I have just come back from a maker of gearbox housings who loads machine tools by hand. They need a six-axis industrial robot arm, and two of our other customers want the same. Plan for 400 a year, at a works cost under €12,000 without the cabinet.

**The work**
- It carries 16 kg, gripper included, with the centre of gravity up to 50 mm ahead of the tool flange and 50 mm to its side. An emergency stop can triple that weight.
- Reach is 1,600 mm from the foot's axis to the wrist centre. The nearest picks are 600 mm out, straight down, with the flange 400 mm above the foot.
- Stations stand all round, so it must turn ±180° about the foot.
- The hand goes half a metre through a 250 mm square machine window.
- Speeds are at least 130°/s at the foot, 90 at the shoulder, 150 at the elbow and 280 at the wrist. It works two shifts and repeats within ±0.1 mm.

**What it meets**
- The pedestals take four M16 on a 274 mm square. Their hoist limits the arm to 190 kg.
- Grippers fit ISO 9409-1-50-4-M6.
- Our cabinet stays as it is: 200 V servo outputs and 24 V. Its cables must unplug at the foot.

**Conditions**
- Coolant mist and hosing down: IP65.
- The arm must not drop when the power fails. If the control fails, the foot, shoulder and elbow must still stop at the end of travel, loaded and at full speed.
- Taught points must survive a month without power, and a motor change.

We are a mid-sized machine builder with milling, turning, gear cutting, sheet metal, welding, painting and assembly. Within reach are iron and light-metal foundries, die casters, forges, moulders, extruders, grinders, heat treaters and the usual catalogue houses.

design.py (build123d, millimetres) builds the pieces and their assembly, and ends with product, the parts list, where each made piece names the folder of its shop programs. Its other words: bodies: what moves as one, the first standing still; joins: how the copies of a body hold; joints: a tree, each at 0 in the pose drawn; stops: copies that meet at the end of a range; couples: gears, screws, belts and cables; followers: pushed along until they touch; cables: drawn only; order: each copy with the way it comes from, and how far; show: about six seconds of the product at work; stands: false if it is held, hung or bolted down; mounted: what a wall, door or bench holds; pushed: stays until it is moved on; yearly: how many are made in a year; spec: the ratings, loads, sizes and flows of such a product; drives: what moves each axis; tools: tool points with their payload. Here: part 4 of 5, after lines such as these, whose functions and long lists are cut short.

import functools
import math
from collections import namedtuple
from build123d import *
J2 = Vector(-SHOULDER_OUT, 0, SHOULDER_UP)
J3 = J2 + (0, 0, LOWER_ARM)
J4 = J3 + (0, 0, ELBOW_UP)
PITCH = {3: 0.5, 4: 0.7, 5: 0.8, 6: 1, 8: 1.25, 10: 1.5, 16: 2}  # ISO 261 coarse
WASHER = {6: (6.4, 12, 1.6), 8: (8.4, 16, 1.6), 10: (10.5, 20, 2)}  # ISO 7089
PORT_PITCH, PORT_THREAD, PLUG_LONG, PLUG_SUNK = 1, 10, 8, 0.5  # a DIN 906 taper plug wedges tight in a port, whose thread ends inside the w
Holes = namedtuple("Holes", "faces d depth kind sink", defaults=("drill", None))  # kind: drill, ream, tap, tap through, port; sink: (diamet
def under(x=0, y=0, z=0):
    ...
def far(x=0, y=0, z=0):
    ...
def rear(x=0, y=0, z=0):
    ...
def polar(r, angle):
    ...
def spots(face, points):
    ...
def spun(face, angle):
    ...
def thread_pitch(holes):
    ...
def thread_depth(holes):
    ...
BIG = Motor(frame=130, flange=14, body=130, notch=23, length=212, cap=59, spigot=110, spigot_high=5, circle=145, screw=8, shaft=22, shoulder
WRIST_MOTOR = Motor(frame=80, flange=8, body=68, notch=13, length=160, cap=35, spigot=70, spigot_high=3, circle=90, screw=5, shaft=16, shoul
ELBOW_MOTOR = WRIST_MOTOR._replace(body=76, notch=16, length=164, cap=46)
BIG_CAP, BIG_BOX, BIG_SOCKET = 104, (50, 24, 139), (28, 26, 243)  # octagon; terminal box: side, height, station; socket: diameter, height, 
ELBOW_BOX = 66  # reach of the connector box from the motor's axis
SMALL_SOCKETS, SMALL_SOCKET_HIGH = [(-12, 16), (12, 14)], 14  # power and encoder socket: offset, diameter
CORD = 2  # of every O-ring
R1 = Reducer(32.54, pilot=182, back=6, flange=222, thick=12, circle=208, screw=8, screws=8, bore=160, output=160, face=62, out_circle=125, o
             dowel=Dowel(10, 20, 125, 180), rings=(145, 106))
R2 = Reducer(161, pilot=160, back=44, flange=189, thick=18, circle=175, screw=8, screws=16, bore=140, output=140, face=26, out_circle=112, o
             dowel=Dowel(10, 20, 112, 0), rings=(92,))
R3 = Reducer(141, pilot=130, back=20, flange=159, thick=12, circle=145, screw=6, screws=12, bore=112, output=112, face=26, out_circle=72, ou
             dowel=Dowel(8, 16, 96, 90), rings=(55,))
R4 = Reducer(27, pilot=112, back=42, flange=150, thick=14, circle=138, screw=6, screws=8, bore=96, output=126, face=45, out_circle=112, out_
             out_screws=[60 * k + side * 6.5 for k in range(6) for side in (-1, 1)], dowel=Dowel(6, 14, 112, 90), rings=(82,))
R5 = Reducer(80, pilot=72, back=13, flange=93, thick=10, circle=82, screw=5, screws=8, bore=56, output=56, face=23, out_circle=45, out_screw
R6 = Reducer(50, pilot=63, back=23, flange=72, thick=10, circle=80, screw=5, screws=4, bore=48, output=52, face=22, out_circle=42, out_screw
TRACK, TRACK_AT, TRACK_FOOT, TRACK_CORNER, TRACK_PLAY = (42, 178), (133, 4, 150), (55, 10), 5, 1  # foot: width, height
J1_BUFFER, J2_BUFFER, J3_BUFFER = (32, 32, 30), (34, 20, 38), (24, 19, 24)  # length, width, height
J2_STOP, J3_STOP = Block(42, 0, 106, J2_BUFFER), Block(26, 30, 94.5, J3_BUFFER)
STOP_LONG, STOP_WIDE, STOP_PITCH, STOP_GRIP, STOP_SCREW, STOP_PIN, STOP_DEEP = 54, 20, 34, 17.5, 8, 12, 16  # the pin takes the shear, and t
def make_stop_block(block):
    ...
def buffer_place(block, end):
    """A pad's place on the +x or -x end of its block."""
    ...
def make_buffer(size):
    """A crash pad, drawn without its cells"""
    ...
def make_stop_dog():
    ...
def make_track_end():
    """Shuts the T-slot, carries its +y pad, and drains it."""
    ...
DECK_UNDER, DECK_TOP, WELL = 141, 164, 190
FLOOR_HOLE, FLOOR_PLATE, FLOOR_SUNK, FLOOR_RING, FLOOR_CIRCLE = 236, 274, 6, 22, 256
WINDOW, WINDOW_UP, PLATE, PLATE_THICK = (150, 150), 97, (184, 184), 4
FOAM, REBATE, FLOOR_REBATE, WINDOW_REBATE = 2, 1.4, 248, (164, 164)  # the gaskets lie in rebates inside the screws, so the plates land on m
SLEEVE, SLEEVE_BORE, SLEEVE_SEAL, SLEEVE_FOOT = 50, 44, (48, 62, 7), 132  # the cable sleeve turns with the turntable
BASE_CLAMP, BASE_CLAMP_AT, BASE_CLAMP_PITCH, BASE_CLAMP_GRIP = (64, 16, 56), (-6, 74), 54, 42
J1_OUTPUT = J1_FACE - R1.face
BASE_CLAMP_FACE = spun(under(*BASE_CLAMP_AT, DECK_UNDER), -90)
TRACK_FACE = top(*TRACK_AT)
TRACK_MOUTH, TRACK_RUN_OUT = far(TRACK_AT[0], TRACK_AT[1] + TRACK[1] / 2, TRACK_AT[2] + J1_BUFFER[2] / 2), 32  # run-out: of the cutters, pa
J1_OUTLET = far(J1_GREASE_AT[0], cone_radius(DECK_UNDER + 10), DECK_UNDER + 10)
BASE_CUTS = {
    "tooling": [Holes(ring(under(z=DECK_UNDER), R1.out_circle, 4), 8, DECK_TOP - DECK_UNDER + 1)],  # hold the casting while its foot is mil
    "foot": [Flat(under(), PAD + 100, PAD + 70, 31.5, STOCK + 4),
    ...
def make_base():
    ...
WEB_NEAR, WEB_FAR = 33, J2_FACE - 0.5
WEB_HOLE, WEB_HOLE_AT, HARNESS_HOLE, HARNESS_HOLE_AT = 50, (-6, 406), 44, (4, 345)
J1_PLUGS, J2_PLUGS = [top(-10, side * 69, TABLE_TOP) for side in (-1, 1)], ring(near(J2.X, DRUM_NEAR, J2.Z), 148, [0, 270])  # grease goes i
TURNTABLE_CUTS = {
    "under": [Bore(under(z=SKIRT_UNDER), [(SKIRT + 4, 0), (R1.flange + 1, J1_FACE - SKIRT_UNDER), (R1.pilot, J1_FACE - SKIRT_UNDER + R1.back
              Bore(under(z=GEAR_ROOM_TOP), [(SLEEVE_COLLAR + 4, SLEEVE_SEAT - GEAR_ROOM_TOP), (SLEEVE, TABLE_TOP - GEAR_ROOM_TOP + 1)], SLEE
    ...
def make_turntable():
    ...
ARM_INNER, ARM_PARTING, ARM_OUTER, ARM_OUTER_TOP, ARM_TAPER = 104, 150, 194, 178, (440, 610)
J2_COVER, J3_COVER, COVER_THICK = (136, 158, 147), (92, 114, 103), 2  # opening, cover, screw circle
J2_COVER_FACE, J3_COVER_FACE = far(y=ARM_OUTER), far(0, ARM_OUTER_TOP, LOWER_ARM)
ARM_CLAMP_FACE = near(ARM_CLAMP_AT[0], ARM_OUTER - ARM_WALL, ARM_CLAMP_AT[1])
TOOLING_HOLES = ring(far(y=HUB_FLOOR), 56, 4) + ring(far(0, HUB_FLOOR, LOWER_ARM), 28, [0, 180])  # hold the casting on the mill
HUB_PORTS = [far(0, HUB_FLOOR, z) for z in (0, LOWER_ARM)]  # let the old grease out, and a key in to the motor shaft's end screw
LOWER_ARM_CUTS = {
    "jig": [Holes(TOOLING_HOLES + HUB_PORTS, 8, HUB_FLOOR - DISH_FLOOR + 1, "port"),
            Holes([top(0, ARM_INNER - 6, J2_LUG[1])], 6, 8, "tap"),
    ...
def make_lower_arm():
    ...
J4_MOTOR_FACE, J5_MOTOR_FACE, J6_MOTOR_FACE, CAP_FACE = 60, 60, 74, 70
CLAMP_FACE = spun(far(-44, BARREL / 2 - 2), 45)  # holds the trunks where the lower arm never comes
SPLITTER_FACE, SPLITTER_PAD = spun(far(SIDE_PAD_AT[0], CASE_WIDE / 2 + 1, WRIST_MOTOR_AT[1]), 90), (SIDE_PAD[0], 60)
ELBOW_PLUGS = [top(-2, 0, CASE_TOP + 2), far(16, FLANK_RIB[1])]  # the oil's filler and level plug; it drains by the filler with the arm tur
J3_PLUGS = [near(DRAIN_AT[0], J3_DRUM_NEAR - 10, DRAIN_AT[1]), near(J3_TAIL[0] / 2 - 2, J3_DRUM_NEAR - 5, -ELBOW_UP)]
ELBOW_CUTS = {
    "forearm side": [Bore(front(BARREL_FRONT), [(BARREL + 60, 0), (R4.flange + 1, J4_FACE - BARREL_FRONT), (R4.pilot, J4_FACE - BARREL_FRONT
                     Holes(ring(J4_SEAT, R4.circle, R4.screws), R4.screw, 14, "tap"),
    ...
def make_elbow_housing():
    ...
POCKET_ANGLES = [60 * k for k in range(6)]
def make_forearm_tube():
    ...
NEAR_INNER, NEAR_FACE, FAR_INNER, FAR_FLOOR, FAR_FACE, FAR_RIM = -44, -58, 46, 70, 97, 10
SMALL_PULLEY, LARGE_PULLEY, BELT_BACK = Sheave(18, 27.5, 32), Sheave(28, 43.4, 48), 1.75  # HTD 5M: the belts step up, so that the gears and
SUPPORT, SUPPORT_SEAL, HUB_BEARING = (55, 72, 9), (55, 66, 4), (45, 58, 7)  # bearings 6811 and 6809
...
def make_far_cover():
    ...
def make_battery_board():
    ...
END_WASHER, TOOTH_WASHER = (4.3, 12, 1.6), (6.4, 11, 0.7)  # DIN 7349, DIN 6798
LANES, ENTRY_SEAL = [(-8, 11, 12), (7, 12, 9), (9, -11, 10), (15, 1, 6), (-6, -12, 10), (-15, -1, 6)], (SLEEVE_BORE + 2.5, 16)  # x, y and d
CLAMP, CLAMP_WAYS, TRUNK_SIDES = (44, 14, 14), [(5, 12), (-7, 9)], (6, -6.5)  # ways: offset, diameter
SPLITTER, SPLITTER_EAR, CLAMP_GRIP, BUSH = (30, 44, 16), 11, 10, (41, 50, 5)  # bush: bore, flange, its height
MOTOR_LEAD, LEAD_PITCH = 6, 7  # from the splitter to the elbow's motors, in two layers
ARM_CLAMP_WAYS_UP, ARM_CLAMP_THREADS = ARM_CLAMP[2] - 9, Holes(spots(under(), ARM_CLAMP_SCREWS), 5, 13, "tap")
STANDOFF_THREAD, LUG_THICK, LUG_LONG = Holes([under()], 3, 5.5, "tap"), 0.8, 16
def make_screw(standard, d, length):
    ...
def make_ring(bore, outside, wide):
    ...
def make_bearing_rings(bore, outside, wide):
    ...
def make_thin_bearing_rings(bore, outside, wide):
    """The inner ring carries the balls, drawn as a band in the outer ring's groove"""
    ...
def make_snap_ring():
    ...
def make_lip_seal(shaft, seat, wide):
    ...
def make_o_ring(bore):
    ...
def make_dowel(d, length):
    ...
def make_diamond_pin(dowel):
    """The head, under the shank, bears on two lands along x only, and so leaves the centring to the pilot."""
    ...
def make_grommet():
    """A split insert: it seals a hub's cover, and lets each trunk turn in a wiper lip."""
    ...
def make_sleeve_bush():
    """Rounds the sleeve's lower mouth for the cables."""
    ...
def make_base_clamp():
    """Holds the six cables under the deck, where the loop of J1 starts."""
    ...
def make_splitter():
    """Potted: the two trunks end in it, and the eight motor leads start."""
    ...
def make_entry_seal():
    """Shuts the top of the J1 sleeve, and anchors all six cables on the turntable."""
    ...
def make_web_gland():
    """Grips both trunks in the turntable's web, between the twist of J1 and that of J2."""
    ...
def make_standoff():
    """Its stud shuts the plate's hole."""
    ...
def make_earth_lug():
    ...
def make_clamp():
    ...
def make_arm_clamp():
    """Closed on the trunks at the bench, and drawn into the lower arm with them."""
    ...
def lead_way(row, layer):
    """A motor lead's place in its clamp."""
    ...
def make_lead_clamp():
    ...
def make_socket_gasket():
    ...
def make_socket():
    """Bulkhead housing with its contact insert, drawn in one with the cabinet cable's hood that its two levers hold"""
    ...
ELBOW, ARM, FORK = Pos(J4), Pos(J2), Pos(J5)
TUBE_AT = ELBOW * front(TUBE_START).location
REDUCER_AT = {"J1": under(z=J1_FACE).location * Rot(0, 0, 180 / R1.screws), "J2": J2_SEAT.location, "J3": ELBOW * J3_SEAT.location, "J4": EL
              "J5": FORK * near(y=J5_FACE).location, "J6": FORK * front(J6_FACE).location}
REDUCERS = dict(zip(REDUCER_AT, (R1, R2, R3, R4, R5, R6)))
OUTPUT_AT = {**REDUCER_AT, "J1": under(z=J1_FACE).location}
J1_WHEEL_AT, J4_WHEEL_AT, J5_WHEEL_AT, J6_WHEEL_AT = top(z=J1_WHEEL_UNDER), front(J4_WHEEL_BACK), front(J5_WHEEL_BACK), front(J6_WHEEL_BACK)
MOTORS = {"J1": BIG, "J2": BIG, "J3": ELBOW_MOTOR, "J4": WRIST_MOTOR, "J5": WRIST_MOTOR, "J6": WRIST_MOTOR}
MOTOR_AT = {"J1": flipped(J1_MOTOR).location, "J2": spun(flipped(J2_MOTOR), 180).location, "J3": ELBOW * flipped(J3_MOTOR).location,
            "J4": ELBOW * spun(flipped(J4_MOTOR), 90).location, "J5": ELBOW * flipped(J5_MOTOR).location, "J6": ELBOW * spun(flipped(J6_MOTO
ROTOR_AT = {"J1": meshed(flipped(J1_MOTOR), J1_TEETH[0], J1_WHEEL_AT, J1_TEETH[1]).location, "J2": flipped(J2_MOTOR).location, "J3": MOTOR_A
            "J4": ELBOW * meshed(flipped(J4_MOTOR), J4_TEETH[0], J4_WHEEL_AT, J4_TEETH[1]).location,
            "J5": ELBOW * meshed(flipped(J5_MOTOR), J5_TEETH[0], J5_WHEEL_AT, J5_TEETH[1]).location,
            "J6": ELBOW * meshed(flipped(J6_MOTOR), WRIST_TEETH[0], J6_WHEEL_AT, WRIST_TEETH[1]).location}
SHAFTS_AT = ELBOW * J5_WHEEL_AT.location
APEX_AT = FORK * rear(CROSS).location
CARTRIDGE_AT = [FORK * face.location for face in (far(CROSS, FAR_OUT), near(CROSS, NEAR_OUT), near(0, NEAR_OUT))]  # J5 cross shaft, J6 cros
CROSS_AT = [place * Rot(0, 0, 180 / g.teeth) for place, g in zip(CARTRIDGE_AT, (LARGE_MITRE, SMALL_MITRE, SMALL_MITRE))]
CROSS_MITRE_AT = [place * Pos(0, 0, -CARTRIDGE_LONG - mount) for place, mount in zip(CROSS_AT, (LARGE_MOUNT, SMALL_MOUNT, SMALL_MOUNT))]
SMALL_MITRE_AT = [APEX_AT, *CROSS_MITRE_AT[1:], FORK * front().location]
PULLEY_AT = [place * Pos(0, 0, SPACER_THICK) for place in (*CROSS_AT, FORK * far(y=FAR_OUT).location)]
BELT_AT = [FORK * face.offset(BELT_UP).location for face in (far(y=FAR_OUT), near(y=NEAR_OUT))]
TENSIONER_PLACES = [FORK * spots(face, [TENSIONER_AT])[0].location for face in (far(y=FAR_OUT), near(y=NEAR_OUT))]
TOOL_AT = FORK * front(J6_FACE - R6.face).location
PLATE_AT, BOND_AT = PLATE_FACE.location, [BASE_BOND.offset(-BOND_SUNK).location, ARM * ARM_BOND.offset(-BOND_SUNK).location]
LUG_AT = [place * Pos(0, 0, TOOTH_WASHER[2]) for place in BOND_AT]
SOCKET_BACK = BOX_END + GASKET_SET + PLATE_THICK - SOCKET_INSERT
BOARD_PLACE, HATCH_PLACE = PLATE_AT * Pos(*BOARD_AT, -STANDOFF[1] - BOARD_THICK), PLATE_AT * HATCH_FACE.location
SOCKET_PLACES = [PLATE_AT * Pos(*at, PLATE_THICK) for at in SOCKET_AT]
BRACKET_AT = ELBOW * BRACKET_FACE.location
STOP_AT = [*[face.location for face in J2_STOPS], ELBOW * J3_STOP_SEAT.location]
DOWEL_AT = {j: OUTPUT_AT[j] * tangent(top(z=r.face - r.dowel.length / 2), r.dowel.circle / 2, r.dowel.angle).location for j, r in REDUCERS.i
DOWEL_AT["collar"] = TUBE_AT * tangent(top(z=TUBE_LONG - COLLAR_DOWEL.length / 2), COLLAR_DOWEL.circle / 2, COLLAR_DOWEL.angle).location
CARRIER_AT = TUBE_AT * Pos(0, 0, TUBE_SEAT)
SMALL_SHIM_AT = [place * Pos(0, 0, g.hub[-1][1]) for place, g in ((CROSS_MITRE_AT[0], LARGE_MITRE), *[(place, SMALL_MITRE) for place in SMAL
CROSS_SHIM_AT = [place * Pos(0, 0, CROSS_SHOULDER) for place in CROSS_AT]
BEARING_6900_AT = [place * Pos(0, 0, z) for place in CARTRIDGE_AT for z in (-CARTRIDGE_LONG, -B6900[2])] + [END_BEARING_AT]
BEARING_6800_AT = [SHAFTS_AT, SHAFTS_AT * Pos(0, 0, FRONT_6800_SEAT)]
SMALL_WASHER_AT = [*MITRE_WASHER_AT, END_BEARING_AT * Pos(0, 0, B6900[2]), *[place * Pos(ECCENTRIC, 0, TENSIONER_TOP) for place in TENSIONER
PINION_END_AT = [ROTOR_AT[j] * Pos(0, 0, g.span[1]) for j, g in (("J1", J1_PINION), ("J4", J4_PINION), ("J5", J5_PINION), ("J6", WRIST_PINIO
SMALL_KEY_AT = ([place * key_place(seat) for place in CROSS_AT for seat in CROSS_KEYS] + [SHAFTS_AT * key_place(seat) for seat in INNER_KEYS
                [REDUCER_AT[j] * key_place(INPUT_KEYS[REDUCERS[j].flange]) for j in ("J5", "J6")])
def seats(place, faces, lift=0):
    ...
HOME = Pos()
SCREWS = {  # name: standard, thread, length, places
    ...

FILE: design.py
    "Hub plug": ("DIN906", 8, PLUG_LONG, seats(ARM, TOOLING_HOLES + HUB_PORTS, -PLUG_SUNK)),
    "Large grease plug": ("DIN906", 10, PLUG_LONG, seats(HOME, J1_PLUGS + J2_PLUGS, -PLUG_SUNK) + seats(ELBOW, J3_PLUGS, -PLUG_SUNK)),
    "Outlet plug": ("DIN906", 8, PLUG_LONG, seats(HOME, [J1_OUTLET], -PLUG_SUNK)),
    "Small grease plug": ("DIN906", 8, PLUG_LONG, seats(ELBOW, ELBOW_PLUGS, -PLUG_SUNK) + seats(FORK, MITRE_PLUGS + WRIST_PLUGS, -PLUG_SUNK)),
    "Fork plug": ("ISO7380", 6, 6, seats(FORK, FORK_PLUGS, -DIMPLE[1])),
}


def screws(name):
    screw = make_screw(*SCREWS[name][:3])
    return [place * screw for place in SCREWS[name][3]]


def washers(*names):
    size = WASHER[SCREWS[names[0]][1]]
    return each([place * Pos(0, 0, -size[2]) for name in names for place in SCREWS[name][3]], make_ring(*size))


def each(places, piece):
    return [place * piece for place in places]


def on_joints(joints, piece, at=MOTOR_AT):
    return [at[j] * piece for j in joints.split()]


if __name__ == "__main__":
    inner_6900, outer_6900 = make_bearing_rings(*B6900)
    inner_6800, outer_6800 = make_bearing_rings(*B6800)
    inner_6705, outer_6705 = make_thin_bearing_rings(*B6705)
    inner_6809, outer_6809 = make_thin_bearing_rings(*HUB_BEARING)
    inner_6811, outer_6811 = make_thin_bearing_rings(*SUPPORT)
    inner_6810, outer_6810 = make_thin_bearing_rings(*B6810)
    sleeve_bearing_at = Pos(0, 0, J1_BEARING_TOP - B6810[2])
    shaft_seals_at = [place * Pos(0, 0, CARTRIDGE_SEAL_SEAT - SHAFT_SEAL[2]) for place in CARTRIDGE_AT] + [SHAFTS_AT * Pos(0, 0, INNER_SEAL_AT)]
    tube_bearing_at = SHAFTS_AT * Pos(0, 0, TUBE_SPACER_AT + TUBE_SPACER_LONG)
    hub_bearing_at, support_at = APEX_AT * Pos(0, 0, TUBE_MOUNT - HUB_BEARING[2]), FORK * far(y=NEAR_FACE).location
    snap_ring_at = SHAFTS_AT * Pos(0, 0, FRONT_6800_FACE)
    spacers_at = [*CROSS_AT, *[ELBOW * J6_WHEEL_AT.offset(z).location for z in (WHEEL_WIDE, -J6_HUB_LONG - SPACER_THICK)], snap_ring_at]
    covers_at = [ARM * J2_COVER_FACE.location, ARM * J3_COVER_FACE.location]
    squeezed = Pos(0, 0, CORD / 2 - 0.75 * CORD)
    sockets_at = [place * Pos(0, 0, GASKET_SET) for place in SOCKET_PLACES]
    faces_at = {j: OUTPUT_AT[j] * Pos(0, 0, r.face) * squeezed for j, r in REDUCERS.items()}
    assembly = Compound(children=[
        HOME * make_base(),  # Base-1
        Pos(0, 0, FLOOR_SUNK + REBATE - FOAM) * make_floor_gasket(),  # Floor gasket-1
        Pos(0, 0, FLOOR_SUNK - COVER_THICK) * make_floor_plate(),  # Floor plate-1
        PLATE_AT * Pos(0, 0, -REBATE) * make_connector_gasket(),  # Connector gasket-1
        PLATE_AT * make_connector_plate(),  # Connector plate-1
        *each(SOCKET_PLACES, make_socket_gasket()),  # Socket gasket
        *each(sockets_at[:2], make_socket()),  # Socket
        sockets_at[2] * make_socket(),  # Power socket-1
        *each(seats(PLATE_AT, STANDOFF_HOLES.faces, -PLATE_THICK - STANDOFF[1]), make_standoff()),  # Standoff
        BOARD_PLACE * make_battery_board(),  # Battery board-1
        HATCH_PLACE * Pos(0, 0, -REBATE) * make_battery_gasket(),  # Battery gasket-1
        HATCH_PLACE * make_battery_cover(),  # Battery cover-1
        HOME * make_cable_sleeve(),  # Cable sleeve-1
        Pos(0, 0, SLEEVE_TOP - ENTRY_SEAL[1]) * make_entry_seal(),  # Cable entry seal-1
        Pos(0, 0, SLEEVE_FOOT) * make_sleeve_bush(),  # Sleeve bush-1
        BASE_CLAMP_FACE.location * make_base_clamp(),  # Base clamp-1
        *each(LUG_AT, make_earth_lug()),  # Earth lug
        *each(BOND_AT, make_ring(*TOOTH_WASHER)),  # Tooth washer
        TRACK_FACE.location * make_stop_dog(),  # Stop dog-1
        *each(seats(HOME, [spun(face, 90) for face in spots(TRACK_FACE, [(0, side * (TRACK[1] - J1_BUFFER[0]) / 2) for side in (-1, 1)])]), make_buffer(J1_BUFFER)),  # Base buffer
        TRACK_MOUTH.location * make_track_end(),  # Track end-1
        spun(far(HARNESS_HOLE_AT[0], WEB_FAR, HARNESS_HOLE_AT[1]), 180).location * make_web_gland(),  # Web gland-1
        HOME * make_turntable(),  # Turntable-1
        under(z=J1_OUTPUT).location * make_lip_seal(*SLEEVE_SEAL),  # Sleeve seal-1
        ARM * make_lower_arm(),  # Lower arm-1
        covers_at[0] * make_shoulder_cover(),  # Shoulder cover-1
        covers_at[1] * make_elbow_cover(),  # Elbow cover-1
        *each(covers_at, make_grommet()),  # Grommet
        ARM * ARM_CLAMP_FACE.location * make_arm_clamp(),  # Arm clamp-1
        *each(STOP_AT[:2], make_stop_block(J2_STOP)),  # Stop block
        STOP_AT[2] * make_stop_block(J3_STOP),  # Elbow stop block-1
        *each([place * Pos(0, 0, -STOP_DEEP) for place in STOP_AT], make_dowel(STOP_PIN, 2 * STOP_DEEP)),  # Stop pin
        *each([place * buffer_place(J2_STOP, end) for place, end in zip(STOP_AT, (-1, 1))], make_buffer(J2_BUFFER)),  # Buffer
        *each([STOP_AT[2] * buffer_place(J3_STOP, end) for end in (-1, 1)], make_buffer(J3_BUFFER)),  # Elbow buffer
        *on_joints("J1 J2", make_diamond_pin(R1.dowel), DOWEL_AT),  # Large dowel
        DOWEL_AT["J3"] * make_diamond_pin(R3.dowel),  # J3 dowel-1
        *on_joints("J4 collar", make_diamond_pin(R4.dowel), DOWEL_AT),  # Forearm dowel
        DOWEL_AT["J6"] * make_diamond_pin(R6.dowel),  # Flange dowel-1
        ELBOW * make_elbow_housing(),  # Elbow housing-1
        ELBOW * rear(CAP_FACE).location * make_end_cap(),  # End cap-1
        ELBOW * CLAMP_FACE.location * make_clamp(),  # Harness clamp-1
        ELBOW * SPLITTER_FACE.location * make_splitter(),  # Harness splitter-1
        BRACKET_AT * make_lead_bracket(),  # Lead bracket-1
        *each(seats(BRACKET_AT, LEAD_CLAMPS), make_lead_clamp()),  # Lead clamp
        TUBE_AT * make_forearm_tube(),  # Forearm tube-1
        CARRIER_AT * make_seal_carrier(),  # Seal carrier-1
        CARRIER_AT * make_lip_seal(*TUBE_SEAL),  # Tube seal-1
        FORK * make_fork(),  # Fork-1
        FORK * make_near_cover(),  # Near cover-1
        FORK * far(y=FAR_FACE).location * make_far_cover(),  # Far cover-1
        FORK * make_wrist_body(),  # Wrist body-1
        TOOL_AT * make_tool_flange(),  # Tool flange-1
        *on_joints("J1 J2", make_motor_stator(BIG)),  # Large motor stator
        *on_joints("J1 J2", make_motor_brake(BIG)),  # Large motor brake
        *on_joints("J1 J2", make_motor_encoder(BIG)),  # Large motor encoder
        *on_joints("J1 J2", make_motor_rotor(BIG), ROTOR_AT),  # Large motor rotor
        *on_joints("J3", make_motor_stator(ELBOW_MOTOR)),  # Elbow motor stator
        *on_joints("J3", make_motor_brake(ELBOW_MOTOR)),  # Elbow motor brake
        *on_joints("J3", make_motor_encoder(ELBOW_MOTOR)),  # Elbow motor encoder
        *on_joints("J3", make_motor_rotor(ELBOW_MOTOR), ROTOR_AT),  # Elbow motor rotor
        *on_joints("J4 J5 J6", make_motor_stator(WRIST_MOTOR)),  # Wrist motor stator
        *on_joints("J4 J5 J6", make_motor_brake(WRIST_MOTOR)),  # Wrist motor brake
        *on_joints("J4 J5 J6", make_motor_encoder(WRIST_MOTOR)),  # Wrist motor encoder
        *on_joints("J4 J5 J6", make_motor_rotor(WRIST_MOTOR), ROTOR_AT),  # Wrist motor rotor
        *each([MOTOR_AT[j] * squeezed for j in ("J1", "J2")], make_o_ring(BIG.spigot + CORD)),  # Large motor O-ring
        *each([MOTOR_AT[j] * squeezed for j in ("J3", "J4", "J5", "J6")], make_o_ring(WRIST_MOTOR.spigot + CORD)),  # Small motor O-ring
        *each([ROTOR_AT[j] * key_place(motor_key(BIG)) for j in ("J1", "J2")], make_key(motor_key(BIG))),  # Large motor key
        *each([ROTOR_AT[j] * key_place(motor_key(WRIST_MOTOR)) for j in ("J3", "J4", "J5", "J6")], make_key(motor_key(WRIST_MOTOR))),  # Small motor key
        REDUCER_AT["J1"] * make_reducer_case(R1),  # J1 reducer case-1
        OUTPUT_AT["J1"] * make_reducer_output(R1),  # J1 reducer output-1
        OUTPUT_AT["J1"] * make_reducer_input(R1),  # J1 reducer input-1
        REDUCER_AT["J2"] * make_reducer_case(R2),  # J2 reducer case-1
        OUTPUT_AT["J2"] * make_reducer_output(R2),  # J2 reducer output-1
        OUTPUT_AT["J2"] * make_reducer_input(R2),  # J2 reducer input-1
        REDUCER_AT["J3"] * make_reducer_case(R3),  # J3 reducer case-1
        OUTPUT_AT["J3"] * make_reducer_output(R3),  # J3 reducer output-1
        OUTPUT_AT["J3"] * make_reducer_input(R3),  # J3 reducer input-1
        REDUCER_AT["J4"] * make_reducer_case(R4),  # J4 reducer case-1
        OUTPUT_AT["J4"] * make_reducer_output(R4),  # J4 reducer output-1
        OUTPUT_AT["J4"] * make_reducer_input(R4),  # J4 reducer input-1
        REDUCER_AT["J5"] * make_reducer_case(R5),  # J5 reducer case-1
        OUTPUT_AT["J5"] * make_reducer_output(R5),  # J5 reducer output-1
        OUTPUT_AT["J5"] * make_reducer_input(R5),  # J5 reducer input-1
        REDUCER_AT["J6"] * make_reducer_case(R6),  # J6 reducer case-1
        OUTPUT_AT["J6"] * make_reducer_output(R6),  # J6 reducer output-1
        OUTPUT_AT["J6"] * make_reducer_input(R6),  # J6 reducer input-1
        REDUCER_AT["J1"] * Pos(0, 0, -3) * make_o_ring(R1.pilot - 1.5 * CORD),  # J1 O-ring-1
        faces_at["J1"] * make_o_ring(R1.rings[0]),  # J1 output O-ring-1
        faces_at["J1"] * make_o_ring(R1.rings[1]),  # J1 bore O-ring-1
        faces_at["J2"] * make_o_ring(*R2.rings),  # J2 output O-ring-1
        faces_at["J3"] * make_o_ring(*R3.rings),  # J3 output O-ring-1
        faces_at["J4"] * make_o_ring(*R4.rings),  # J4 output O-ring-1
        REDUCER_AT["J2"] * Pos(0, 0, -3) * make_o_ring(R2.pilot - 1.5 * CORD),  # J2 O-ring-1
        REDUCER_AT["J3"] * Pos(0, 0, -3) * make_o_ring(R3.pilot - 1.5 * CORD),  # J3 O-ring-1
        REDUCER_AT["J4"] * Pos(0, 0, -3) * make_o_ring(R4.pilot - 1.5 * CORD),  # J4 O-ring-1
        ROTOR_AT["J1"] * make_gear(J1_PINION),  # J1 pinion-1
        ROTOR_AT["J4"] * make_gear(J4_PINION),  # J4 pinion-1
        ROTOR_AT["J5"] * make_gear(J5_PINION),  # J5 pinion-1
        ROTOR_AT["J6"] * make_gear(WRIST_PINION),  # Wrist pinion-1
        PINION_END_AT[0] * make_pinion_washer(J1_PINION_WASHER),  # J1 pinion washer-1
        *each(PINION_END_AT[1:], make_pinion_washer(PINION_WASHER)),  # Pinion washer
        J1_WHEEL_AT.location * make_gear(J1_WHEEL),  # J1 wheel-1
        ELBOW * J4_WHEEL_AT.location * make_gear(J4_WHEEL),  # J4 wheel-1
        ELBOW * J5_WHEEL_AT.location * make_gear(J5_WHEEL),  # J5 wheel-1
        ELBOW * J6_WHEEL_AT.location * make_gear(J6_WHEEL),  # J6 wheel-1
        SHAFTS_AT * make_tube_shaft(),  # Tube shaft-1
        SHAFTS_AT * make_inner_shaft(),  # Inner shaft-1
        *each([SHAFTS_AT * key_place(seat) for seat in TUBE_KEYS], make_key(TUBE_KEYS[0])),  # Tube key
        *each(SMALL_KEY_AT, make_key(CROSS_KEYS[0])),  # Small key
        APEX_AT * make_mitre_gear(TUBE_MITRE),  # Tube mitre gear-1
        CROSS_MITRE_AT[0] * make_mitre_gear(LARGE_MITRE),  # Large mitre gear-1
        *each(SMALL_MITRE_AT, make_mitre_gear(SMALL_MITRE)),  # Small mitre gear
        *each(CARTRIDGE_AT[:2], make_fork_cartridge()),  # Fork cartridge
        CARTRIDGE_AT[2] * make_wrist_cartridge(),  # Wrist cartridge-1
        *each([place * Pos(0, 0, FORK_CARTRIDGE.grooves[0][1]) for place in CARTRIDGE_AT[:2]], make_o_ring(FORK_CARTRIDGE.grooves[0][0])),  # Cartridge O-ring
        CARTRIDGE_AT[2] * Pos(0, 0, WRIST_CARTRIDGE.grooves[0][1]) * make_o_ring(WRIST_CARTRIDGE.grooves[0][0]),  # Wrist O-ring-1
        *each(shaft_seals_at, make_lip_seal(*SHAFT_SEAL)),  # Shaft seal
        *each(SMALL_SHIM_AT + CROSS_SHIM_AT, make_ring(10.1, SHOULDER, SHIM)),  # Small shim
        *each([hub_bearing_at * Pos(0, 0, -SHIM), APEX_AT * Pos(0, 0, TUBE_MOUNT + RETAINER_LONG)], make_ring(54, RETAINER.outside[0][0], SHIM)),  # Large shim
        *each(CROSS_AT, make_cross_shaft()),  # Cross shaft
        *each(spacers_at, make_spacer()),  # Spacer
        *each(PULLEY_AT[:2], make_pulley(LARGE_PULLEY)),  # Large pulley
        *each(PULLEY_AT[2:], make_pulley(SMALL_PULLEY)),  # Pulley
        *each([place * Pos(0, 0, PULLEY_WIDE) for place in PULLEY_AT[:2]], make_pulley_washer(LARGE_PULLEY)),  # Large pulley washer
        *each([place * Pos(0, 0, PULLEY_WIDE) for place in PULLEY_AT[2:]], make_pulley_washer(SMALL_PULLEY)),  # Pulley washer
        *each(BELT_AT, make_belt()),  # Belt
        *each(TENSIONER_PLACES, make_tensioner()),  # Tensioner
        *each([place * Pos(0, 0, IDLER_UP) for place in TENSIONER_PLACES], make_ring(*IDLER)),  # Idler
        *each(SMALL_WASHER_AT, make_ring(*END_WASHER)),  # End washer
        *each(BEARING_6900_AT, inner_6900),  # Bearing 6900 inner
        *each(BEARING_6900_AT, outer_6900),  # Bearing 6900 outer
        *each(BEARING_6800_AT, inner_6800),  # Bearing 6800 inner
        *each(BEARING_6800_AT, outer_6800),  # Bearing 6800 outer
        snap_ring_at * make_snap_ring(),  # Snap ring-1

        SHAFTS_AT * Pos(0, 0, TUBE_SPACER_AT) * make_tube_spacer(),  # Tube spacer-1
        tube_bearing_at * inner_6705,  # Bearing 6705 inner-1
        tube_bearing_at * outer_6705,  # Bearing 6705 outer-1
        APEX_AT * Pos(0, 0, TUBE_MOUNT) * make_bearing_retainer(),  # Bearing retainer-1
        APEX_AT * Pos(0, 0, TUBE_MOUNT) * make_backing_ring(),  # Backing ring-1
        hub_bearing_at * inner_6809,  # Bearing 6809 inner-1
        hub_bearing_at * outer_6809,  # Bearing 6809 outer-1
        sleeve_bearing_at * inner_6810,  # Bearing 6810 inner-1
        sleeve_bearing_at * outer_6810,  # Bearing 6810 outer-1
        support_at * inner_6811,  # Bearing 6811 inner-1
        support_at * outer_6811,  # Bearing 6811 outer-1
        FORK * far(y=NEAR_FACE + SUPPORT_SEAT).location * make_lip_seal(*SUPPORT_SEAL),  # Wrist seal-1
        *washers("J2 output screw"),  # J2 washer
        *washers("J3 output screw"),  # J3 washer
        *washers("J4 output screw", "Collar screw"),  # Forearm washer
        *screws("Striker"),  # Striker
        *screws("Track end screw"),  # Track end screw
        *screws("Stop screw"),  # Stop screw
        *screws("J2 input screw"),  # J2 input screw
        *screws("J3 input screw"),  # J3 input screw
        *screws("Base clamp screw"),  # Base clamp screw
        *screws("Bond screw"),  # Bond screw
        *screws("Hub plug"),  # Hub plug
        *screws("J1 output screw"),  # J1 output screw
        *screws("J1 case screw"),  # J1 case screw
        *screws("J1 wheel screw"),  # J1 wheel screw
        *screws("J1 pinion screw"),  # J1 pinion screw
        *screws("Large motor screw"),  # Large motor screw
        *screws("J2 case screw"),  # J2 case screw
        *screws("J2 output screw"),  # J2 output screw
        *screws("J3 case screw"),  # J3 case screw
        *screws("J3 output screw"),  # J3 output screw
        *screws("Small motor screw"),  # Small motor screw
        *screws("J4 pinion screw"),  # J4 pinion screw
        *screws("Wrist pinion screw"),  # Wrist pinion screw
        *screws("J4 wheel screw"),  # J4 wheel screw
        *screws("J4 case screw"),  # J4 case screw
        *screws("J4 output screw"),  # J4 output screw
        *screws("Collar screw"),  # Collar screw
        *screws("End cap screw"),  # End cap screw
        *screws("Hub set screw"),  # Hub set screw
        *screws("Shaft end screw"),  # Shaft end screw
        *screws("End bearing screw"),  # End bearing screw
        *screws("Tensioner screw"),  # Tensioner screw
        *screws("Cartridge screw"),  # Cartridge screw
        *screws("J5 case screw"),  # J5 case screw
        *screws("J5 output screw"),  # J5 output screw
        *screws("J6 case screw"),  # J6 case screw
        *screws("Tool flange screw"),  # Tool flange screw
        *screws("Near cover screw"),  # Near cover screw
        *screws("Inspection plug"),  # Inspection plug
        *screws("Far cover screw"),  # Far cover screw
        *screws("Hub cover screw"),  # Hub cover screw
        *screws("Clamp screw"),  # Clamp screw
        *screws("Bracket screw"),  # Bracket screw
        *screws("Arm clamp screw"),  # Arm clamp screw
        *screws("Plate screw"),  # Plate screw
        *screws("Socket screw"),  # Socket screw
        *screws("Board screw"),  # Board screw
        *screws("Battery cover screw"),  # Battery cover screw
        *screws("Earth screw"),  # Earth screw
        *screws("Large grease plug"),  # Large grease plug
        *screws("Outlet plug"),  # Outlet plug
        *screws("Small grease plug"),  # Small grease plug
        *screws("Fork plug"),  # Fork plug
    ])


# ---------------------------------------------------------------- the product
YELLOW, DARK, STEEL = "#ffae00 paint", "#2f2f3b paint", "blackened steel"
PAINTED_SCREWS = ("Near cover screw", "Inspection plug", "J6 case screw", "J4 output screw", "Collar screw", "Large grease plug", "Small grease plug", "Fork plug")
UP, DOWN, AHEAD, BEHIND, NEAR, FAR = (0, 0, 1), (0, 0, -1), (-1, 0, 0), (1, 0, 0), (0, -1, 0), (0, 1, 0)
MOTOR_COPY = {"J1": ("Large", 1), "J2": ("Large", 2), "J3": ("Elbow", 1), "J4": ("Wrist", 1), "J5": ("Wrist", 2), "J6": ("Wrist", 3)}


def copies(name, *numbers):
    """Names of copies; of a screw, all of them if no numbers are given."""
    return [f"{name}-{k}" for k in numbers or range(1, 1 + (len(SCREWS[name][3]) if name in SCREWS else 1))]


def all_of(*names):
    return [copy for name in names for copy in copies(name)]


def motor(joint, *parts):
    return [f"{MOTOR_COPY[joint][0]} motor {part}-{MOTOR_COPY[joint][1]}" for part in parts or ("stator", "brake", "encoder")]


def motor_extra(joint, what):
    k = int(joint[1])
    return f"Large motor {what}-{k}" if k < 3 else f"Small motor {what}-{k - 2}"


def reducer(joint):
    return [f"{joint} reducer {part}-1" for part in ("case", "output", "input")]


def bearing(size, k=1):
    return [f"Bearing {size} inner-{k}", f"Bearing {size} outer-{k}"]


def threads(*features):
    return [{"male": False, "d": h.d, "pitch": thread_pitch(h), "from": tuple(f.origin), "to": tuple(f.origin - f.z_dir * thread_depth(h))}
            for h in features if isinstance(h, Holes) and thread_pitch(h) for f in h.faces]


def made(name, material, finish, features=()):
    features = sum(features.values(), []) if isinstance(features, dict) else features
    return {name: {"folder": name.lower().replace(" ", "_"), "material": material, "finish": finish, "threads": threads(*features)}}


def bought(name, what, finish="steel", material="steel C45", grams=None, features=()):
    return {name: {"bought": what, "finish": finish, "material": material, **({"grams": grams} if grams else {}), **({"threads": threads(*features)} if features else {})}}


def bought_motor(size, m, what, grams):
    parts = zip(("stator", "rotor", "brake", "encoder"), (DARK, "steel", "zinc steel", "green plastic"), grams, ((), [motor_thread(m)], (), ()))
    return {k: v for part, finish, g, holes in parts for k, v in bought(f"{size} motor {part}", what, finish, grams=g, features=holes).items()}


def bought_reducer(joint, what, grams, finish=DARK):
    r = REDUCERS[joint]
    return {**bought(f"{joint} reducer case", what, finish, grams=grams[0]), **bought(f"{joint} reducer output", what, finish, grams=grams[1], features=[output_threads(r)]),
            **bought(f"{joint} reducer input", what, grams=grams[2], features=[] if r in (R2, R3) else [input_threads(r)])}


def bought_screw(name):
    standard, d, length, _ = SCREWS[name]
    finish = YELLOW if name in PAINTED_SCREWS else "zinc steel" if name == "Bond screw" else STEEL
    if standard != "DIN906":
        return {"bought": f"{standard} M{d}x{length}", "finish": finish}
    return {"bought": f"taper screw plug DIN 906 M{d}x{PORT_PITCH}, hexagon socket", "finish": finish, "material": "free-cutting steel 11SMnPb30",
            "threads": [{"male": True, "d": d, "pitch": PORT_PITCH, "from": (0, 0, 0), "to": (0, 0, -length)}]}  # its 1:16 taper isn't drawn


def toward(place, local=(0, 0, 1)):
    return tuple(round(v, 4) for v in (place * Pos(local)).position - place.position)


def put(what, way=None, travel=30):
    what = [what] if isinstance(what, str) else what
    return {"put": what, "from": way, "travel": travel} if way else {"put": what}


def drive(name, *numbers):
    return put(copies(name, *numbers), toward(SCREWS[name][3][numbers[0] - 1 if numbers else 0]), SCREWS[name][2] + 3)


def tuck(name, numbers, side, more=0):
    """Screws in a pocket come in from the side, and are then driven."""
    along = Vector(toward(SCREWS[name][3][numbers[0] - 1])) * (SCREWS[name][2] + 3 + more)
    return {"put": copies(name, *numbers), "path": [tuple(along), tuple(Vector(side) * 70)]}


def pocket_screws(name, first_washer):
    """The washers and then the screws of each pocket in turn."""
    count, steps = len(SCREWS[name][3]) // len(POCKET_ANGLES), []
    for k, a in enumerate(POCKET_ANGLES):
        numbers, side = range(k * count + 1, (k + 1) * count + 1), toward(TUBE_AT, (*polar(1, a * (1 if count > 1 else -1)), 0))
        steps += [put(copies("Forearm washer", *[first_washer - 1 + n for n in numbers]), side, 45), tuck(name, numbers, side)]
    return steps


def twelve(name):
    return copies(name, *range(1, 13))


def group(name, *steps):
    return {"group": name, "steps": list(steps)}


def motor_steps(joint, *geared):
    """A motor is dressed on the bench, then goes onto its pad. geared: pinion, washer, end screw and its number."""
    out, first = toward(ROTOR_AT[joint]), 4 * (int(joint[1]) - (1 if joint in ("J1", "J2") else 3)) + 1
    steps = [put(motor(joint, "stator", "rotor", "brake", "encoder")), put(motor_extra(joint, "O-ring"), out, 50), put(motor_extra(joint, "key"), toward(ROTOR_AT[joint], (1, 0, 0)), 8)]
    if geared:
        steps += [put(geared[0], out, 40), put(geared[1], out, 8), drive(*geared[2:])]
    name = "Large motor screw" if joint in ("J1", "J2") else "Small motor screw"
    fixing = [tuck(name, (1, 4), BEHIND, 100), tuck(name, (2, 3), AHEAD, 100)] if joint == "J3" else [drive(name, *range(first, first + 4))]
    return [group(f"{joint} motor", *steps), put(f"@{joint} motor", toward(MOTOR_AT[joint], (0, 0, -1)), 95), *fixing]


def reducer_group(joint, *more):
    return group(f"{joint} reducer", put(reducer(joint)), put(f"{joint} O-ring-1", toward(REDUCER_AT[joint], (0, 0, -1)), 95), *more)


def cartridge_group(k, cartridge, o_ring, gear, washer, *first):
    out, inward, side = toward(CROSS_AT[k - 1]), toward(CROSS_AT[k - 1], (0, 0, -1)), toward(CROSS_AT[k - 1], (1, 0, 0))
    return group(f"cartridge {k}", put(cartridge), *first, put(o_ring, inward, 30), put(f"Shaft seal-{k}", inward, 15), put(bearing(6900, 2 * k - 1), inward, 10), put(f"Cross shaft-{k}", out, 55),
                 put(f"Small shim-{5 + k}", out, 25), put(bearing(6900, 2 * k), out, 25), put(f"Spacer-{k}", out, 20), put(f"Small shim-{washer}", inward, 22), put(copies("Small key", 2 * k - 1, 2 * k), side, 6),
                 put(gear, inward, 22), put(f"End washer-{washer}", inward, 6), drive("Shaft end screw", washer))


def pulley(k):
    """The kth pulley and its washer."""
    name, number = ("Large pulley", k) if k < 3 else ("Pulley", k - 2)
    return [f"{name}-{number}", f"{name} washer-{number}"]


def belt_steps(k, pulleys, out):
    wheels, flanges = zip(*map(pulley, pulleys))
    return [put(list(wheels), out, 30), put(f"Belt-{k}", out, 25), put(list(flanges), out, 10), drive("Shaft end screw", *[5 + n for n in pulleys]),
            put(f"Tensioner-{k}", out, 35), put(f"Idler-{k}", out, 20), put(f"End washer-{6 + k}", out, 15), drive("Tensioner screw", k)]


def bond_steps(k, out, travel):
    return [put(f"Tooth washer-{k}", out, travel), put(f"Earth lug-{k}", out, travel), drive("Bond screw", k)]


def cross_body(k, gear, washer):
    return [f"Cross shaft-{k}", f"Spacer-{k}", *pulley(k), gear, *copies("Small shim", washer, 5 + k), f"End washer-{washer}", *copies("Shaft end screw", washer, 5 + k),
            *copies("Small key", 2 * k - 1, 2 * k), *copies("Bearing 6900 inner", 2 * k - 1, 2 * k)]


def hinge(name, on, moves, at, axis, limits=None):
    return {"name": name, "type": "hinge", "on": on, "moves": moves, "at": tuple(at), "axis": axis, **({"range": limits} if limits else {})}


def rotor_hinge(joint, on):
    return hinge(f"{joint} rotor", on, f"{joint} rotor", (ROTOR_AT[joint] * Pos(0, 0, -MOTORS[joint].flange)).position, toward(ROTOR_AT[joint]))


def through_reducer(follower, joint, ratio):
    return {"follows": follower, "drive": joint, "ratio": ratio, "between": [f"{joint} reducer input-1", f"{joint} reducer output-1"], "unit": True}


def cable(d, *points):
    """Through points (body, place, heading); one more stands halfway round each bend within a body, which makes it an arc."""
    way = [points[0]]
    for (body, a, s), (other, b, t) in zip(points, points[1:]):
        a, b, u, v = Vector(a), Vector(b), Vector(s).normalized(), Vector(t).normalized()
        if body == other and u.get_angle(v) > 40:
            reach = (b - a).length / math.cos(math.radians(u.get_angle(v) / 4)) ** 2
            way.append((body, (a + b) / 2 + (u - v) * reach / 8, ((b - a) * 6 - (u + v) * reach).normalized()))
        way.append((other, b, t))
    return {"d": d, "finish": "black rubber", "through": [[body, tuple(at), tuple(heading)] for body, at, heading in way]}


# The cables' way through the base, as point, heading and slope: a service loop, on which the connector plate draws out by 50, and the spiral of J1.
CLAMPED = DECK_UNDER - BASE_CLAMP[2] / 2
SERVICE_LOOP = [((*at, CLAMPED), heading, 0) for at, heading in (((142, 14), 270), ((142, -16), 270), ((128, -50), 225), ((94, -64), 180), ((46, -16), 90), ((46, 30), 90))]
SPIRAL = [((-92, 0, 100), 270, -0.15), ((0, -90, 80), 0, -0.08), ((94, 0, 73), 90, -0.05), ((0, 96, 63), 180, -0.08), ((-96, 0, 50), 270, -0.1), ((0, -92, 39), 0, -0.04),
          ((42, -92, 38), 0, 0), ((88, -46, 38), 90, 0), ((42, 0, 38), 180, 0)]


def riser(socket, lane, outlet):
    """From a socket's insert round the service loop to the clamp under the deck, round the spiral, and up the J1 sleeve; lane: the cable's place in the sleeve."""
    x, y, _ = LANES[lane]
    start = (SOCKET_BACK, SOCKET_AT[socket][0] + outlet[0], WINDOW_UP + SOCKET_AT[socket][1] + outlet[1])
    clamp = [((BASE_CLAMP_AT[0] + side * BASE_CLAMP[1] / 2, BASE_CLAMP_AT[1], CLAMPED), 180, 0) for side in (1, -1)]
    way = [(Vector(at) + (*polar(y, heading - 90), x), (*polar(1, heading), slope)) for at, heading, slope in SERVICE_LOOP[(0, 2, 3)[socket]:] + clamp + SPIRAL]
    return [*[("base", at, heading) for at, heading in ((start, AHEAD), *way, ((x, y, SLEEVE_FOOT - 52), UP))], ("turntable", (x, y, SLEEVE_TOP + 3), UP)]


def arm_clamp_way(k):
    return J2 + ARM_CLAMP_FACE.from_local_coords((TRUNK_SIDES[k], 0, ARM_CLAMP_WAYS_UP))


def trunk(k, outlet):
    """Through the turntable's web, round into the lower arm on the J2 axis, through its clamp, out on the J3 axis, and forward over the hub to the elbow's clamp and the splitter."""
    across, d = CLAMP_WAYS[k]
    side, clamp = TRUNK_SIDES[k], J4 + CLAMP_FACE.from_local_coords((across, 0, CLAMP[2] / 2))
    end = J4 + SPLITTER_FACE.from_local_coords((across, SPLITTER[1] / 2, SPLITTER[2] / 2))
    return cable(d, *riser(k, k, outlet), ("turntable", (*LANES[k][:2], SLEEVE_TOP + 15), UP), *[("turntable", (HARNESS_HOLE_AT[0] - side, WEB_FAR + y, HARNESS_HOLE_AT[1]), FAR) for y in (-4, 4)], ("turntable", (-5 - side, 190, 350), (-0.2, 1, 0.1)),
                 ("turntable", (-90, 272 - side, 385), (-1, 0, 0.4)), ("lower arm", J2 + (side, ARM_OUTER + 12, 0), NEAR), ("lower arm", J2 + (side, ARM_OUTER - 6, 0), NEAR),
                 ("lower arm", J2 + (side, 140, 50), UP), *[("lower arm", arm_clamp_way(k) + (0, 0, z), UP) for z in (-10, 10)], ("lower arm", J3 + (side, 130, -44), UP),
                 ("lower arm", J3 + (side, ARM_OUTER_TOP - 4, 0), FAR), ("lower arm", J3 + (side, ARM_OUTER_TOP + 10, 0), FAR), ("elbow", J3 + (-48, 238 + side, 24 - side / 2), (-1, 0, 0.6)),
                 ("elbow", J3 + (-125 - side / 2, 195, 70 - side), (-0.3, -1, 0.2)), ("elbow", clamp + (-62, 42, -44), (0.7, -0.8, 0.3)), ("elbow", clamp - (5, 0, 5), (1, 0, 1)), ("elbow", clamp + (5, 0, 5), (1, 0.15, 1)),
                 ("elbow", J4 + ((-23, 92, 30), (-33, 91, 39))[k], (0.1, 0, 1 - 0.4 * k)), ("elbow", end, BEHIND))


LEAD_ROWS = ["J3", "J4", "J6", "J5"]  # on the splitter, from below


def branch(joint, k):
    """From the splitter through a clamp on the lead bracket to a socket of an elbow motor, all inboard of the lower arm: k is 0 for power and brake, 1 for the encoder."""
    m, (offset_, d), row = MOTORS[joint], SMALL_SOCKETS[k], LEAD_ROWS.index(joint)
    socket = Pos(ELBOW_BOX - 12, offset_, SMALL_SOCKET_HIGH - m.length) if joint == "J3" else Pos(-offset_ / 2, offset_, -m.length - m.cap - SMALL_SOCKET_HIGH / 2)
    end = (MOTOR_AT[joint] * socket).position + (0, d / 2 * (joint != "J3"), 0)
    layer = int((end.Z > MOTOR_AT[joint].position.Z) != (joint == "J3"))  # 1 lies outside, so that the leads don't cross
    start = J4 + SPLITTER_FACE.from_local_coords(((1.5 - row) * LEAD_PITCH, -SPLITTER[1] / 2, SPLITTER[2] / 2 + (layer - 0.5) * LEAD_PITCH))
    clamp, along = (BRACKET_AT * LEAD_CLAMPS[row // 2].location * Pos(lead_way(row % 2, layer))).position, Vector((DOWN, BEHIND)[row // 2])
    beyond = {"J3": [(clamp + (0, -22, -70), (0, -0.2, -1)), ((clamp.X - 6, 14, end.Z), (-0.2, -1, 0)), (end + (0, 25, 0), NEAR)],
              "J4": [((clamp.X + 40, clamp.Y, end.Z), BEHIND), ((end.X - 30, 64, end.Z), BEHIND), ((end.X, 34, end.Z), NEAR)],
              "J5": [((end.X, clamp.Y, end.Z - 30), UP) if layer else ((end.X - 8, clamp.Y - 2, end.Z - 26), (0.5, -0.2, 1))],
              "J6": [((end.X, clamp.Y - 56, clamp.Z - 10 * (1 - layer)), (0, -1, 0.3))]}[joint]
    way = [(start, BEHIND), *[(clamp + along * side * LEAD_CLAMP[1] / 2, along) for side in (-1, 1)], *beyond, (end, NEAR)]
    return cable(MOTOR_LEAD, *[("elbow", at, heading) for at, heading in way])


def lug_end(body, k):
    return body, (LUG_AT[k] * Pos(0, -LUG_LONG, 2.2)).position, toward(LUG_AT[k], (0, -1, 0))


def big_socket(joint, k):
    reach = BIG.body / 2 + BIG_BOX[1] if k == 0 else BIG_CAP / 2
    return (MOTOR_AT[joint] * Pos(0, reach + BIG_SOCKET[1] / 2, -(BIG_BOX[2], BIG_SOCKET[2])[k])).position


BATTERY_PLUGS = [(-12, 14), (0, 14), (12, 14)]  # on the board: J1, J2, elbow encoders

# The aluminium castings are A356-T6, solution treated and aged at the foundry, and the iron ones EN-GJS-500-7, stress relieved
# Cap screws are class 12.9 and button heads 10.9, all set with medium threadlocker but the earth's; plugs and screws in through holes take thread sealant
# The screws on the aluminium links stand on hardened washers, and are tightened to 45 kN (M10), 29 kN (M8) and 16 kN (M6): 210 MPa on the casting.
# Flange sealant closes the cheek and hub covers, the end cap, the J4 output, the collar, the J5 and J6 reducers' faces and the sleeve's seat, and isn't drawn
# Every ball bearing is sealed on both sides (2RS).
product = {
    "name": "Six-axis industrial robot arm, 16 kg, 1,600 mm reach",
    "yearly": 400,
    "pieces": {
        **made("Base", "ductile iron", DARK, BASE_CUTS), **made("Turntable", "ductile iron", YELLOW, TURNTABLE_CUTS), **made("Lower arm", "aluminium A356", YELLOW, LOWER_ARM_CUTS),
        **made("Elbow housing", "aluminium A356", YELLOW, ELBOW_CUTS), **made("Forearm tube", "aluminium A356", YELLOW), **made("Fork", "aluminium A356", YELLOW, FORK_CUTS),
        **made("Near cover", "aluminium A356", YELLOW, DOME_CUTS), **made("Wrist body", "aluminium A356", YELLOW, WRIST_CUTS), **made("Far cover", "aluminium 5052-H32", YELLOW),
        **made("Floor plate", "steel DC01", DARK), **made("Connector plate", "mild steel S235", DARK, [SOCKET_THREADS, STANDOFF_HOLES, HATCH_THREADS]), **made("Shoulder cover", "steel DC01", YELLOW),
        **made("Elbow cover", "steel DC01", YELLOW), **made("Pulley washer", "steel DC01", "zinc steel"), **made("Large pulley washer", "steel DC01", "zinc steel"),
        **made("J1 pinion washer", "alloy steel 42CrMo4", "steel"), **made("Pinion washer", "alloy steel 42CrMo4", "steel"), **made("Seal carrier", "aluminium 6061-T6", "aluminium"),
        **made("Stop dog", "alloy steel 42CrMo4", "zinc steel"), **made("Stop block", "steel C45", "zinc steel"), **made("Elbow stop block", "steel C45", "zinc steel"),
        **made("Track end", "steel C45", "zinc steel"), **made("Battery cover", "mild steel S235", DARK), **made("Lead bracket", "mild steel S235", YELLOW, [BRACKET_THREADS]),
        **made("Floor gasket", "foam", "black rubber"), **made("Connector gasket", "foam", "black rubber"), **made("Battery gasket", "foam", "black rubber"),  # closed-cell EPDM
        **made("Battery board", "FR4", "green plastic"), **made("Cable sleeve", "steel C45", "nickel"), **made("End cap", "aluminium 6061-T6", YELLOW),
        **made("Tool flange", "alloy steel 42CrMo4", STEEL, TOOL_HOLES), **made("Tube shaft", "alloy steel 42CrMo4", "steel"),
        **made("Inner shaft", "alloy steel 42CrMo4", "steel", end_threads(INNER_SHAFT)), **made("Cross shaft", "alloy steel 42CrMo4", "steel", end_threads(CROSS_SHAFT)),
        **made("Fork cartridge", "aluminium 7075-T6", "aluminium"), **made("Wrist cartridge", "steel C45", "nickel"), **made("Spacer", "free-cutting steel 11SMnPb30", "steel"),
        **made("Tube spacer", "free-cutting steel 11SMnPb30", "steel"), **made("Backing ring", "free-cutting steel 11SMnPb30", "steel"), **made("Bearing retainer", "aluminium 6061-T6", "aluminium"),
        **made("Tensioner", "free-cutting steel 11SMnPb30", STEEL), **made("Pulley", "aluminium 7075-T6", "aluminium"), **made("Large pulley", "aluminium 7075-T6", "aluminium"),
        **{k: v for name in ("J1 pinion", "J4 pinion", "J5 pinion", "Wrist pinion", "J1 wheel", "J4 wheel", "J5 wheel", "J6 wheel")
           for k, v in made(name, "case-hardening steel 16MnCr5", "steel", J5_WHEEL.holes if name == "J5 wheel" else ()).items()},
        **bought_motor("Large", BIG, "AC servo motor 130 frame, 2 kW, 9.55 Nm, 200 V 12 A, with 24 V brake, absolute encoder and thermal protector", (7000, 2900, 900, 150)),
        **bought_motor("Elbow", ELBOW_MOTOR, "AC servo motor 80 frame, 1 kW, 3.18 Nm, 200 V 5.3 A, with 24 V brake, absolute encoder and thermal protector", (2700, 900, 450, 80)),
        **bought_motor("Wrist", WRIST_MOTOR, "AC servo motor 80 frame, 400 W, 1.27 Nm, 200 V 2.8 A, with 24 V brake, absolute encoder and thermal protector", (1500, 600, 350, 80)),
        **bought_reducer("J1", "hollow cycloidal reducer, RV-50C class, 32.54:1, 490 Nm", (4700, 9000, 900)),
        **bought_reducer("J2", "cycloidal reducer, RV-100N class, 161:1, 1000 Nm", (3600, 7600, 500)),
        **bought_reducer("J3", "cycloidal reducer, RV-42N class, 141:1, 412 Nm", (2800, 3100, 400)),
        **bought_reducer("J4", "hollow cycloidal reducer, RV-10C class, 27:1, 98 Nm, with both bearings of its input", (1700, 2600, 300)),
        **bought_reducer("J5", "strain wave reducer, size 20, 80:1, 44 Nm, with an input shaft on two bearings", (500, 400, 80), YELLOW),
        **bought_reducer("J6", "strain wave reducer, size 17, 50:1, 21 Nm, with an input shaft on two bearings", (330, 300, 50), YELLOW),
        **bought("Tube mitre gear", "mitre gear m2 z25, hardened, bore 25", features=[TUBE_MITRE_SCREW]), **bought("Large mitre gear", "mitre gear m2 z25, hardened, bore 10"),
        **bought("Small mitre gear", "mitre gear m1.25 z22, hardened, bore 10"), **bought("Belt", "toothed belt HTD 365-5M-9", "black rubber", "rubber CR"),
        **{f"Bearing {size} {part}": {"bought": f"BEARING {size}"} for size in (6800, 6900) for part in ("inner", "outer")},
        "Idler": {"bought": "BEARING 6903"},  # its outer ring turns with the belt, and is drawn in one with the inner
        **{k: v for size, sizes in ((6705, B6705), (6809, HUB_BEARING), (6810, B6810), (6811, SUPPORT)) for part in ("inner", "outer")
           for k, v in bought(f"Bearing {size} {part}", "sealed ball bearing {} {}x{}x{}".format(size, *sizes), material="bearing steel 100Cr6").items()},
        **{k: v for name, sizes in (("Sleeve", SLEEVE_SEAL), ("Wrist", SUPPORT_SEAL), ("Tube", TUBE_SEAL), ("Shaft", SHAFT_SEAL))
           for k, v in bought(f"{name} seal", "lip seal {}x{}x{} NBR".format(*sizes), "black rubber", "rubber NBR").items()},
        **{f"{j} O-ring": {"bought": f"ORING {REDUCERS[j].pilot - 1.5 * CORD:g}x{CORD}"} for j in ("J1", "J2", "J3", "J4")},
        **{f"{j} output O-ring": {"bought": f"ORING {REDUCERS[j].rings[0]}x{CORD}"} for j in ("J1", "J2", "J3", "J4")}, "J1 bore O-ring": {"bought": f"ORING {R1.rings[1]}x{CORD}"},
        **{f"{name} O-ring": {"bought": f"ORING {piece.grooves[0][0]:g}x{CORD}"} for name, piece in (("Cartridge", FORK_CARTRIDGE), ("Wrist", WRIST_CARTRIDGE))},
        **{k: v for name, r in (("Large", R1), ("J3", R3), ("Forearm", R4), ("Flange", R6))
           for k, v in bought(f"{name} dowel", f"hardened diamond locating pin {r.dowel.d} x {r.dowel.length}, shank p6, head f7", material="bearing steel 100Cr6").items()},
        "Large motor O-ring": {"bought": f"ORING {BIG.spigot + CORD}x{CORD}"}, "Small motor O-ring": {"bought": f"ORING {WRIST_MOTOR.spigot + CORD}x{CORD}"},
        **bought("Large motor key", "parallel key DIN 6885 6x6x20"), **bought("Small motor key", "parallel key DIN 6885 5x5x22"), **bought("Tube key", "low parallel key DIN 6885-3 5x3x10"),
        **bought("Small key", "parallel key DIN 6885 3x3x8"), **bought("End washer", "washer DIN 7349 M4, 300 HV"), **bought("Tooth washer", "serrated washer DIN 6798 A6.4", "zinc steel"),
        **bought("J2 washer", "washer ISO 7089 M10, 300 HV"), **bought("J3 washer", "washer ISO 7089 M8, 300 HV"), **bought("Forearm washer", "washer ISO 7089 M6, 300 HV", YELLOW),
        **bought("Small shim", "precision shim 10 x 12.8, from a set of 0.5 to 1.5"), **bought("Large shim", "precision shim 54 x 57.8, from a set of 0.5 to 1.5"),
        **bought("Stop pin", "hardened dowel pin ISO 8734 12 m6 x 32", material="bearing steel 100Cr6"),
        **bought("Snap ring", "snap ring for bores SB 19, flat wire 1.75 x 1", "blackened steel", "spring steel"),
        **{k: v for name, size, grams in (("Base buffer", J1_BUFFER, 27), ("Buffer", J2_BUFFER, 22), ("Elbow buffer", J3_BUFFER, 11))
           for k, v in bought(name, "crash pad {} x {} x {}, precrushed aluminium honeycomb, 25 MPa, with a steel face".format(*size), "aluminium", "aluminium 5052-H32", grams).items()},
        **bought("Grommet", "split cable guide 36 x 2, two ways with wiper lips", "black rubber", "rubber NBR"), **bought("Sleeve bush", "push-in cable bush 44", "black plastic", "TPU"),
        **bought("Cable entry seal", "split cable gland insert 44, six ways", "black rubber", "rubber NBR"), **bought("Web gland", "split cable gland insert 44, two ways", "black rubber", "rubber NBR"),
        **bought("Harness clamp", "twin cable clamp 12 and 9", "black plastic", "PA6"), **bought("Base clamp", "split cable clamp, six ways", "black plastic", "PA6"),
        **bought("Arm clamp", "twin cable clamp 12 and 9, on a foot with two M5 inserts", "black plastic", "PA6", features=[ARM_CLAMP_THREADS]),
        **bought("Lead clamp", "split cable clamp, four ways of 6", "black plastic", "PA6"),
        **bought("Harness splitter", "potted cable splitter, two trunks to eight leads, IP67", "black plastic", "PA6"),
        "Standoff": {"bought": f"hexagon standoff M3 x {STANDOFF[1]}, male and female", "finish": "zinc steel", "material": "free-cutting steel 11SMnPb30",
                     "threads": [*threads(STANDOFF_THREAD), {"male": True, "d": 3, "pitch": PITCH[3], "from": (0, 0, STANDOFF[1]), "to": (0, 0, STANDOFF[1] + PLATE_THICK)}]},
        **bought("Earth lug", "ring terminal DIN 46234 6-2.5, tinned", material="copper"),
        **bought("Socket", "heavy-duty connector, size 10B bulkhead housing and hood, three modules of 8 poles at 400 V 16 A or of 17 signal poles, IP65", DARK, "aluminium A380", 420),
        **bought("Power socket", "heavy-duty connector, size 10B bulkhead housing and hood, three modules of 3 poles at 690 V 40 A, IP65", DARK, "aluminium A380", 440),
        **bought("Socket gasket", "flange gasket for a size 10B bulkhead housing", "black rubber", "rubber NBR"),
        **{name: bought_screw(name) for name in SCREWS},
    },
    # The outer rings of the 6705, the 6809, the 6810, the 6811, the first 6800 and the seventh 6900 slide into their seats, and so have no join.
    "bodies": {
        "base": [*all_of("Base", "J1 reducer output", "J1 output O-ring", "J1 bore O-ring", "Sleeve seal"), *copies("Base buffer", 1, 2), "Large dowel-1"],
        "stop dog": ["Stop dog-1"],
        "turntable": [*all_of("Turntable", "Cable sleeve", "Cable entry seal", "Sleeve bush", "Bearing 6810 inner", "Striker", "J1 reducer case", "J2 reducer case", "J1 O-ring", "J2 O-ring",
                              "J1 case screw", "J2 case screw", "Large motor screw", "Web gland"), *motor("J1"), *motor("J2"),
                      *[c for name in ("Large motor O-ring", "Stop block", "Buffer", "Stop pin") for c in copies(name, 1, 2)], *copies("Stop screw", 1, 2, 3, 4), *copies("Large grease plug", 1, 2, 3, 4)],
        "J1 input": all_of("J1 reducer input", "J1 wheel", "J1 wheel screw", "Bearing 6810 outer"),
        "J1 rotor": [*motor("J1", "rotor"), motor_extra("J1", "key"), *all_of("J1 pinion", "J1 pinion washer", "J1 pinion screw")],
        "lower arm": [*all_of("Lower arm", "Shoulder cover", "Elbow cover", "Hub cover screw", "Hub plug", "J2 reducer output", "J3 reducer output", "J2 output screw", "J3 output screw",
                              "J2 output O-ring", "J3 output O-ring", "J3 dowel", "Arm clamp", "Arm clamp screw"), *twelve("J2 washer"), *twelve("J3 washer"), *copies("Grommet", 1, 2),
                      "Large dowel-2", "Earth lug-2", "Tooth washer-2", "Bond screw-2"],
        "J2 rotor": [*motor("J2", "rotor"), motor_extra("J2", "key"), *all_of("J2 reducer input", "J2 input screw")],
        "elbow": [*all_of("Elbow housing", "End cap", "End cap screw", "Clamp screw", "J3 reducer case", "J4 reducer case", "J3 O-ring", "J4 O-ring", "J3 case screw", "J4 case screw", "Small motor screw",
                          "Elbow stop block", "Harness clamp", "Harness splitter", "Lead bracket", "Bracket screw"), *copies("Lead clamp", 1, 2),
                  *motor("J3"), *motor("J4"), *motor("J5"), *motor("J6"), *copies("Small motor O-ring", 1, 2, 3, 4),
                  *copies("Elbow buffer", 1, 2), "Stop pin-3", *copies("Stop screw", 5, 6), *copies("Large grease plug", 5, 6), *copies("Small grease plug", 1, 2), "Bearing 6900 outer-7"],
        "J3 rotor": [*motor("J3", "rotor"), motor_extra("J3", "key"), *all_of("J3 reducer input", "J3 input screw")],
        "J4 rotor": [*motor("J4", "rotor"), motor_extra("J4", "key"), *all_of("J4 pinion", "J4 pinion screw"), "Pinion washer-1"],

        "J5 rotor": [*motor("J5", "rotor"), motor_extra("J5", "key"), "J5 pinion-1", "Wrist pinion screw-1", "Pinion washer-2"],
        "J6 rotor": [*motor("J6", "rotor"), motor_extra("J6", "key"), "Wrist pinion-1", "Wrist pinion screw-2", "Pinion washer-3"],
        "J4 input": all_of("J4 reducer input", "J4 wheel", "J4 wheel screw", "Bearing 6705 outer"),
        "forearm": [*all_of("Forearm tube", "Fork", "Near cover", "Far cover", "J4 reducer output", "J5 reducer case", "J4 output screw", "Collar screw", "J5 case screw", "Cartridge screw", "Near cover screw",
                            "Inspection plug", "Far cover screw", "Tensioner screw", "Bearing 6809 outer", "Bearing 6811 outer", "Wrist seal", "Bearing retainer", "Fork plug",
                            "Seal carrier", "Tube seal", "J4 output O-ring"),
                    *[c for name in ("Fork cartridge", "Cartridge O-ring", "Shaft seal", "Belt", "Tensioner", "Idler", "Large shim", "Forearm dowel") for c in copies(name, 1, 2)],
                    *copies("Forearm washer", *range(1, 19)), *copies("End washer", 7, 8), *copies("Bearing 6900 outer", 1, 2, 3, 4), *copies("Small grease plug", 3, 4)],
        "J5 shaft": [*all_of("Tube shaft", "J5 wheel", "Tube mitre gear", "Hub set screw", "Bearing 6809 inner", "Bearing 6705 inner", "Tube spacer", "Backing ring", "Snap ring"),
                     *copies("Tube key", 1, 2), *copies("Bearing 6800 outer", 1, 2), "Shaft seal-4"],
        "J6 shaft": [*all_of("Inner shaft", "J6 wheel", "End bearing screw"), "Small mitre gear-1", "Small shim-2", "Shaft end screw-2", "Bearing 6900 inner-7", *copies("Bearing 6800 inner", 1, 2),
                     *copies("Spacer", 4, 5, 6), *copies("Small key", 7, 8), *copies("End washer", 2, 6)],
        "J5 cross shaft": cross_body(1, "Large mitre gear-1", 1),
        "J6 cross shaft": cross_body(2, "Small mitre gear-2", 3),
        "J5 input": ["J5 reducer input-1", *pulley(4), "Shaft end screw-9", "Small key-9"],
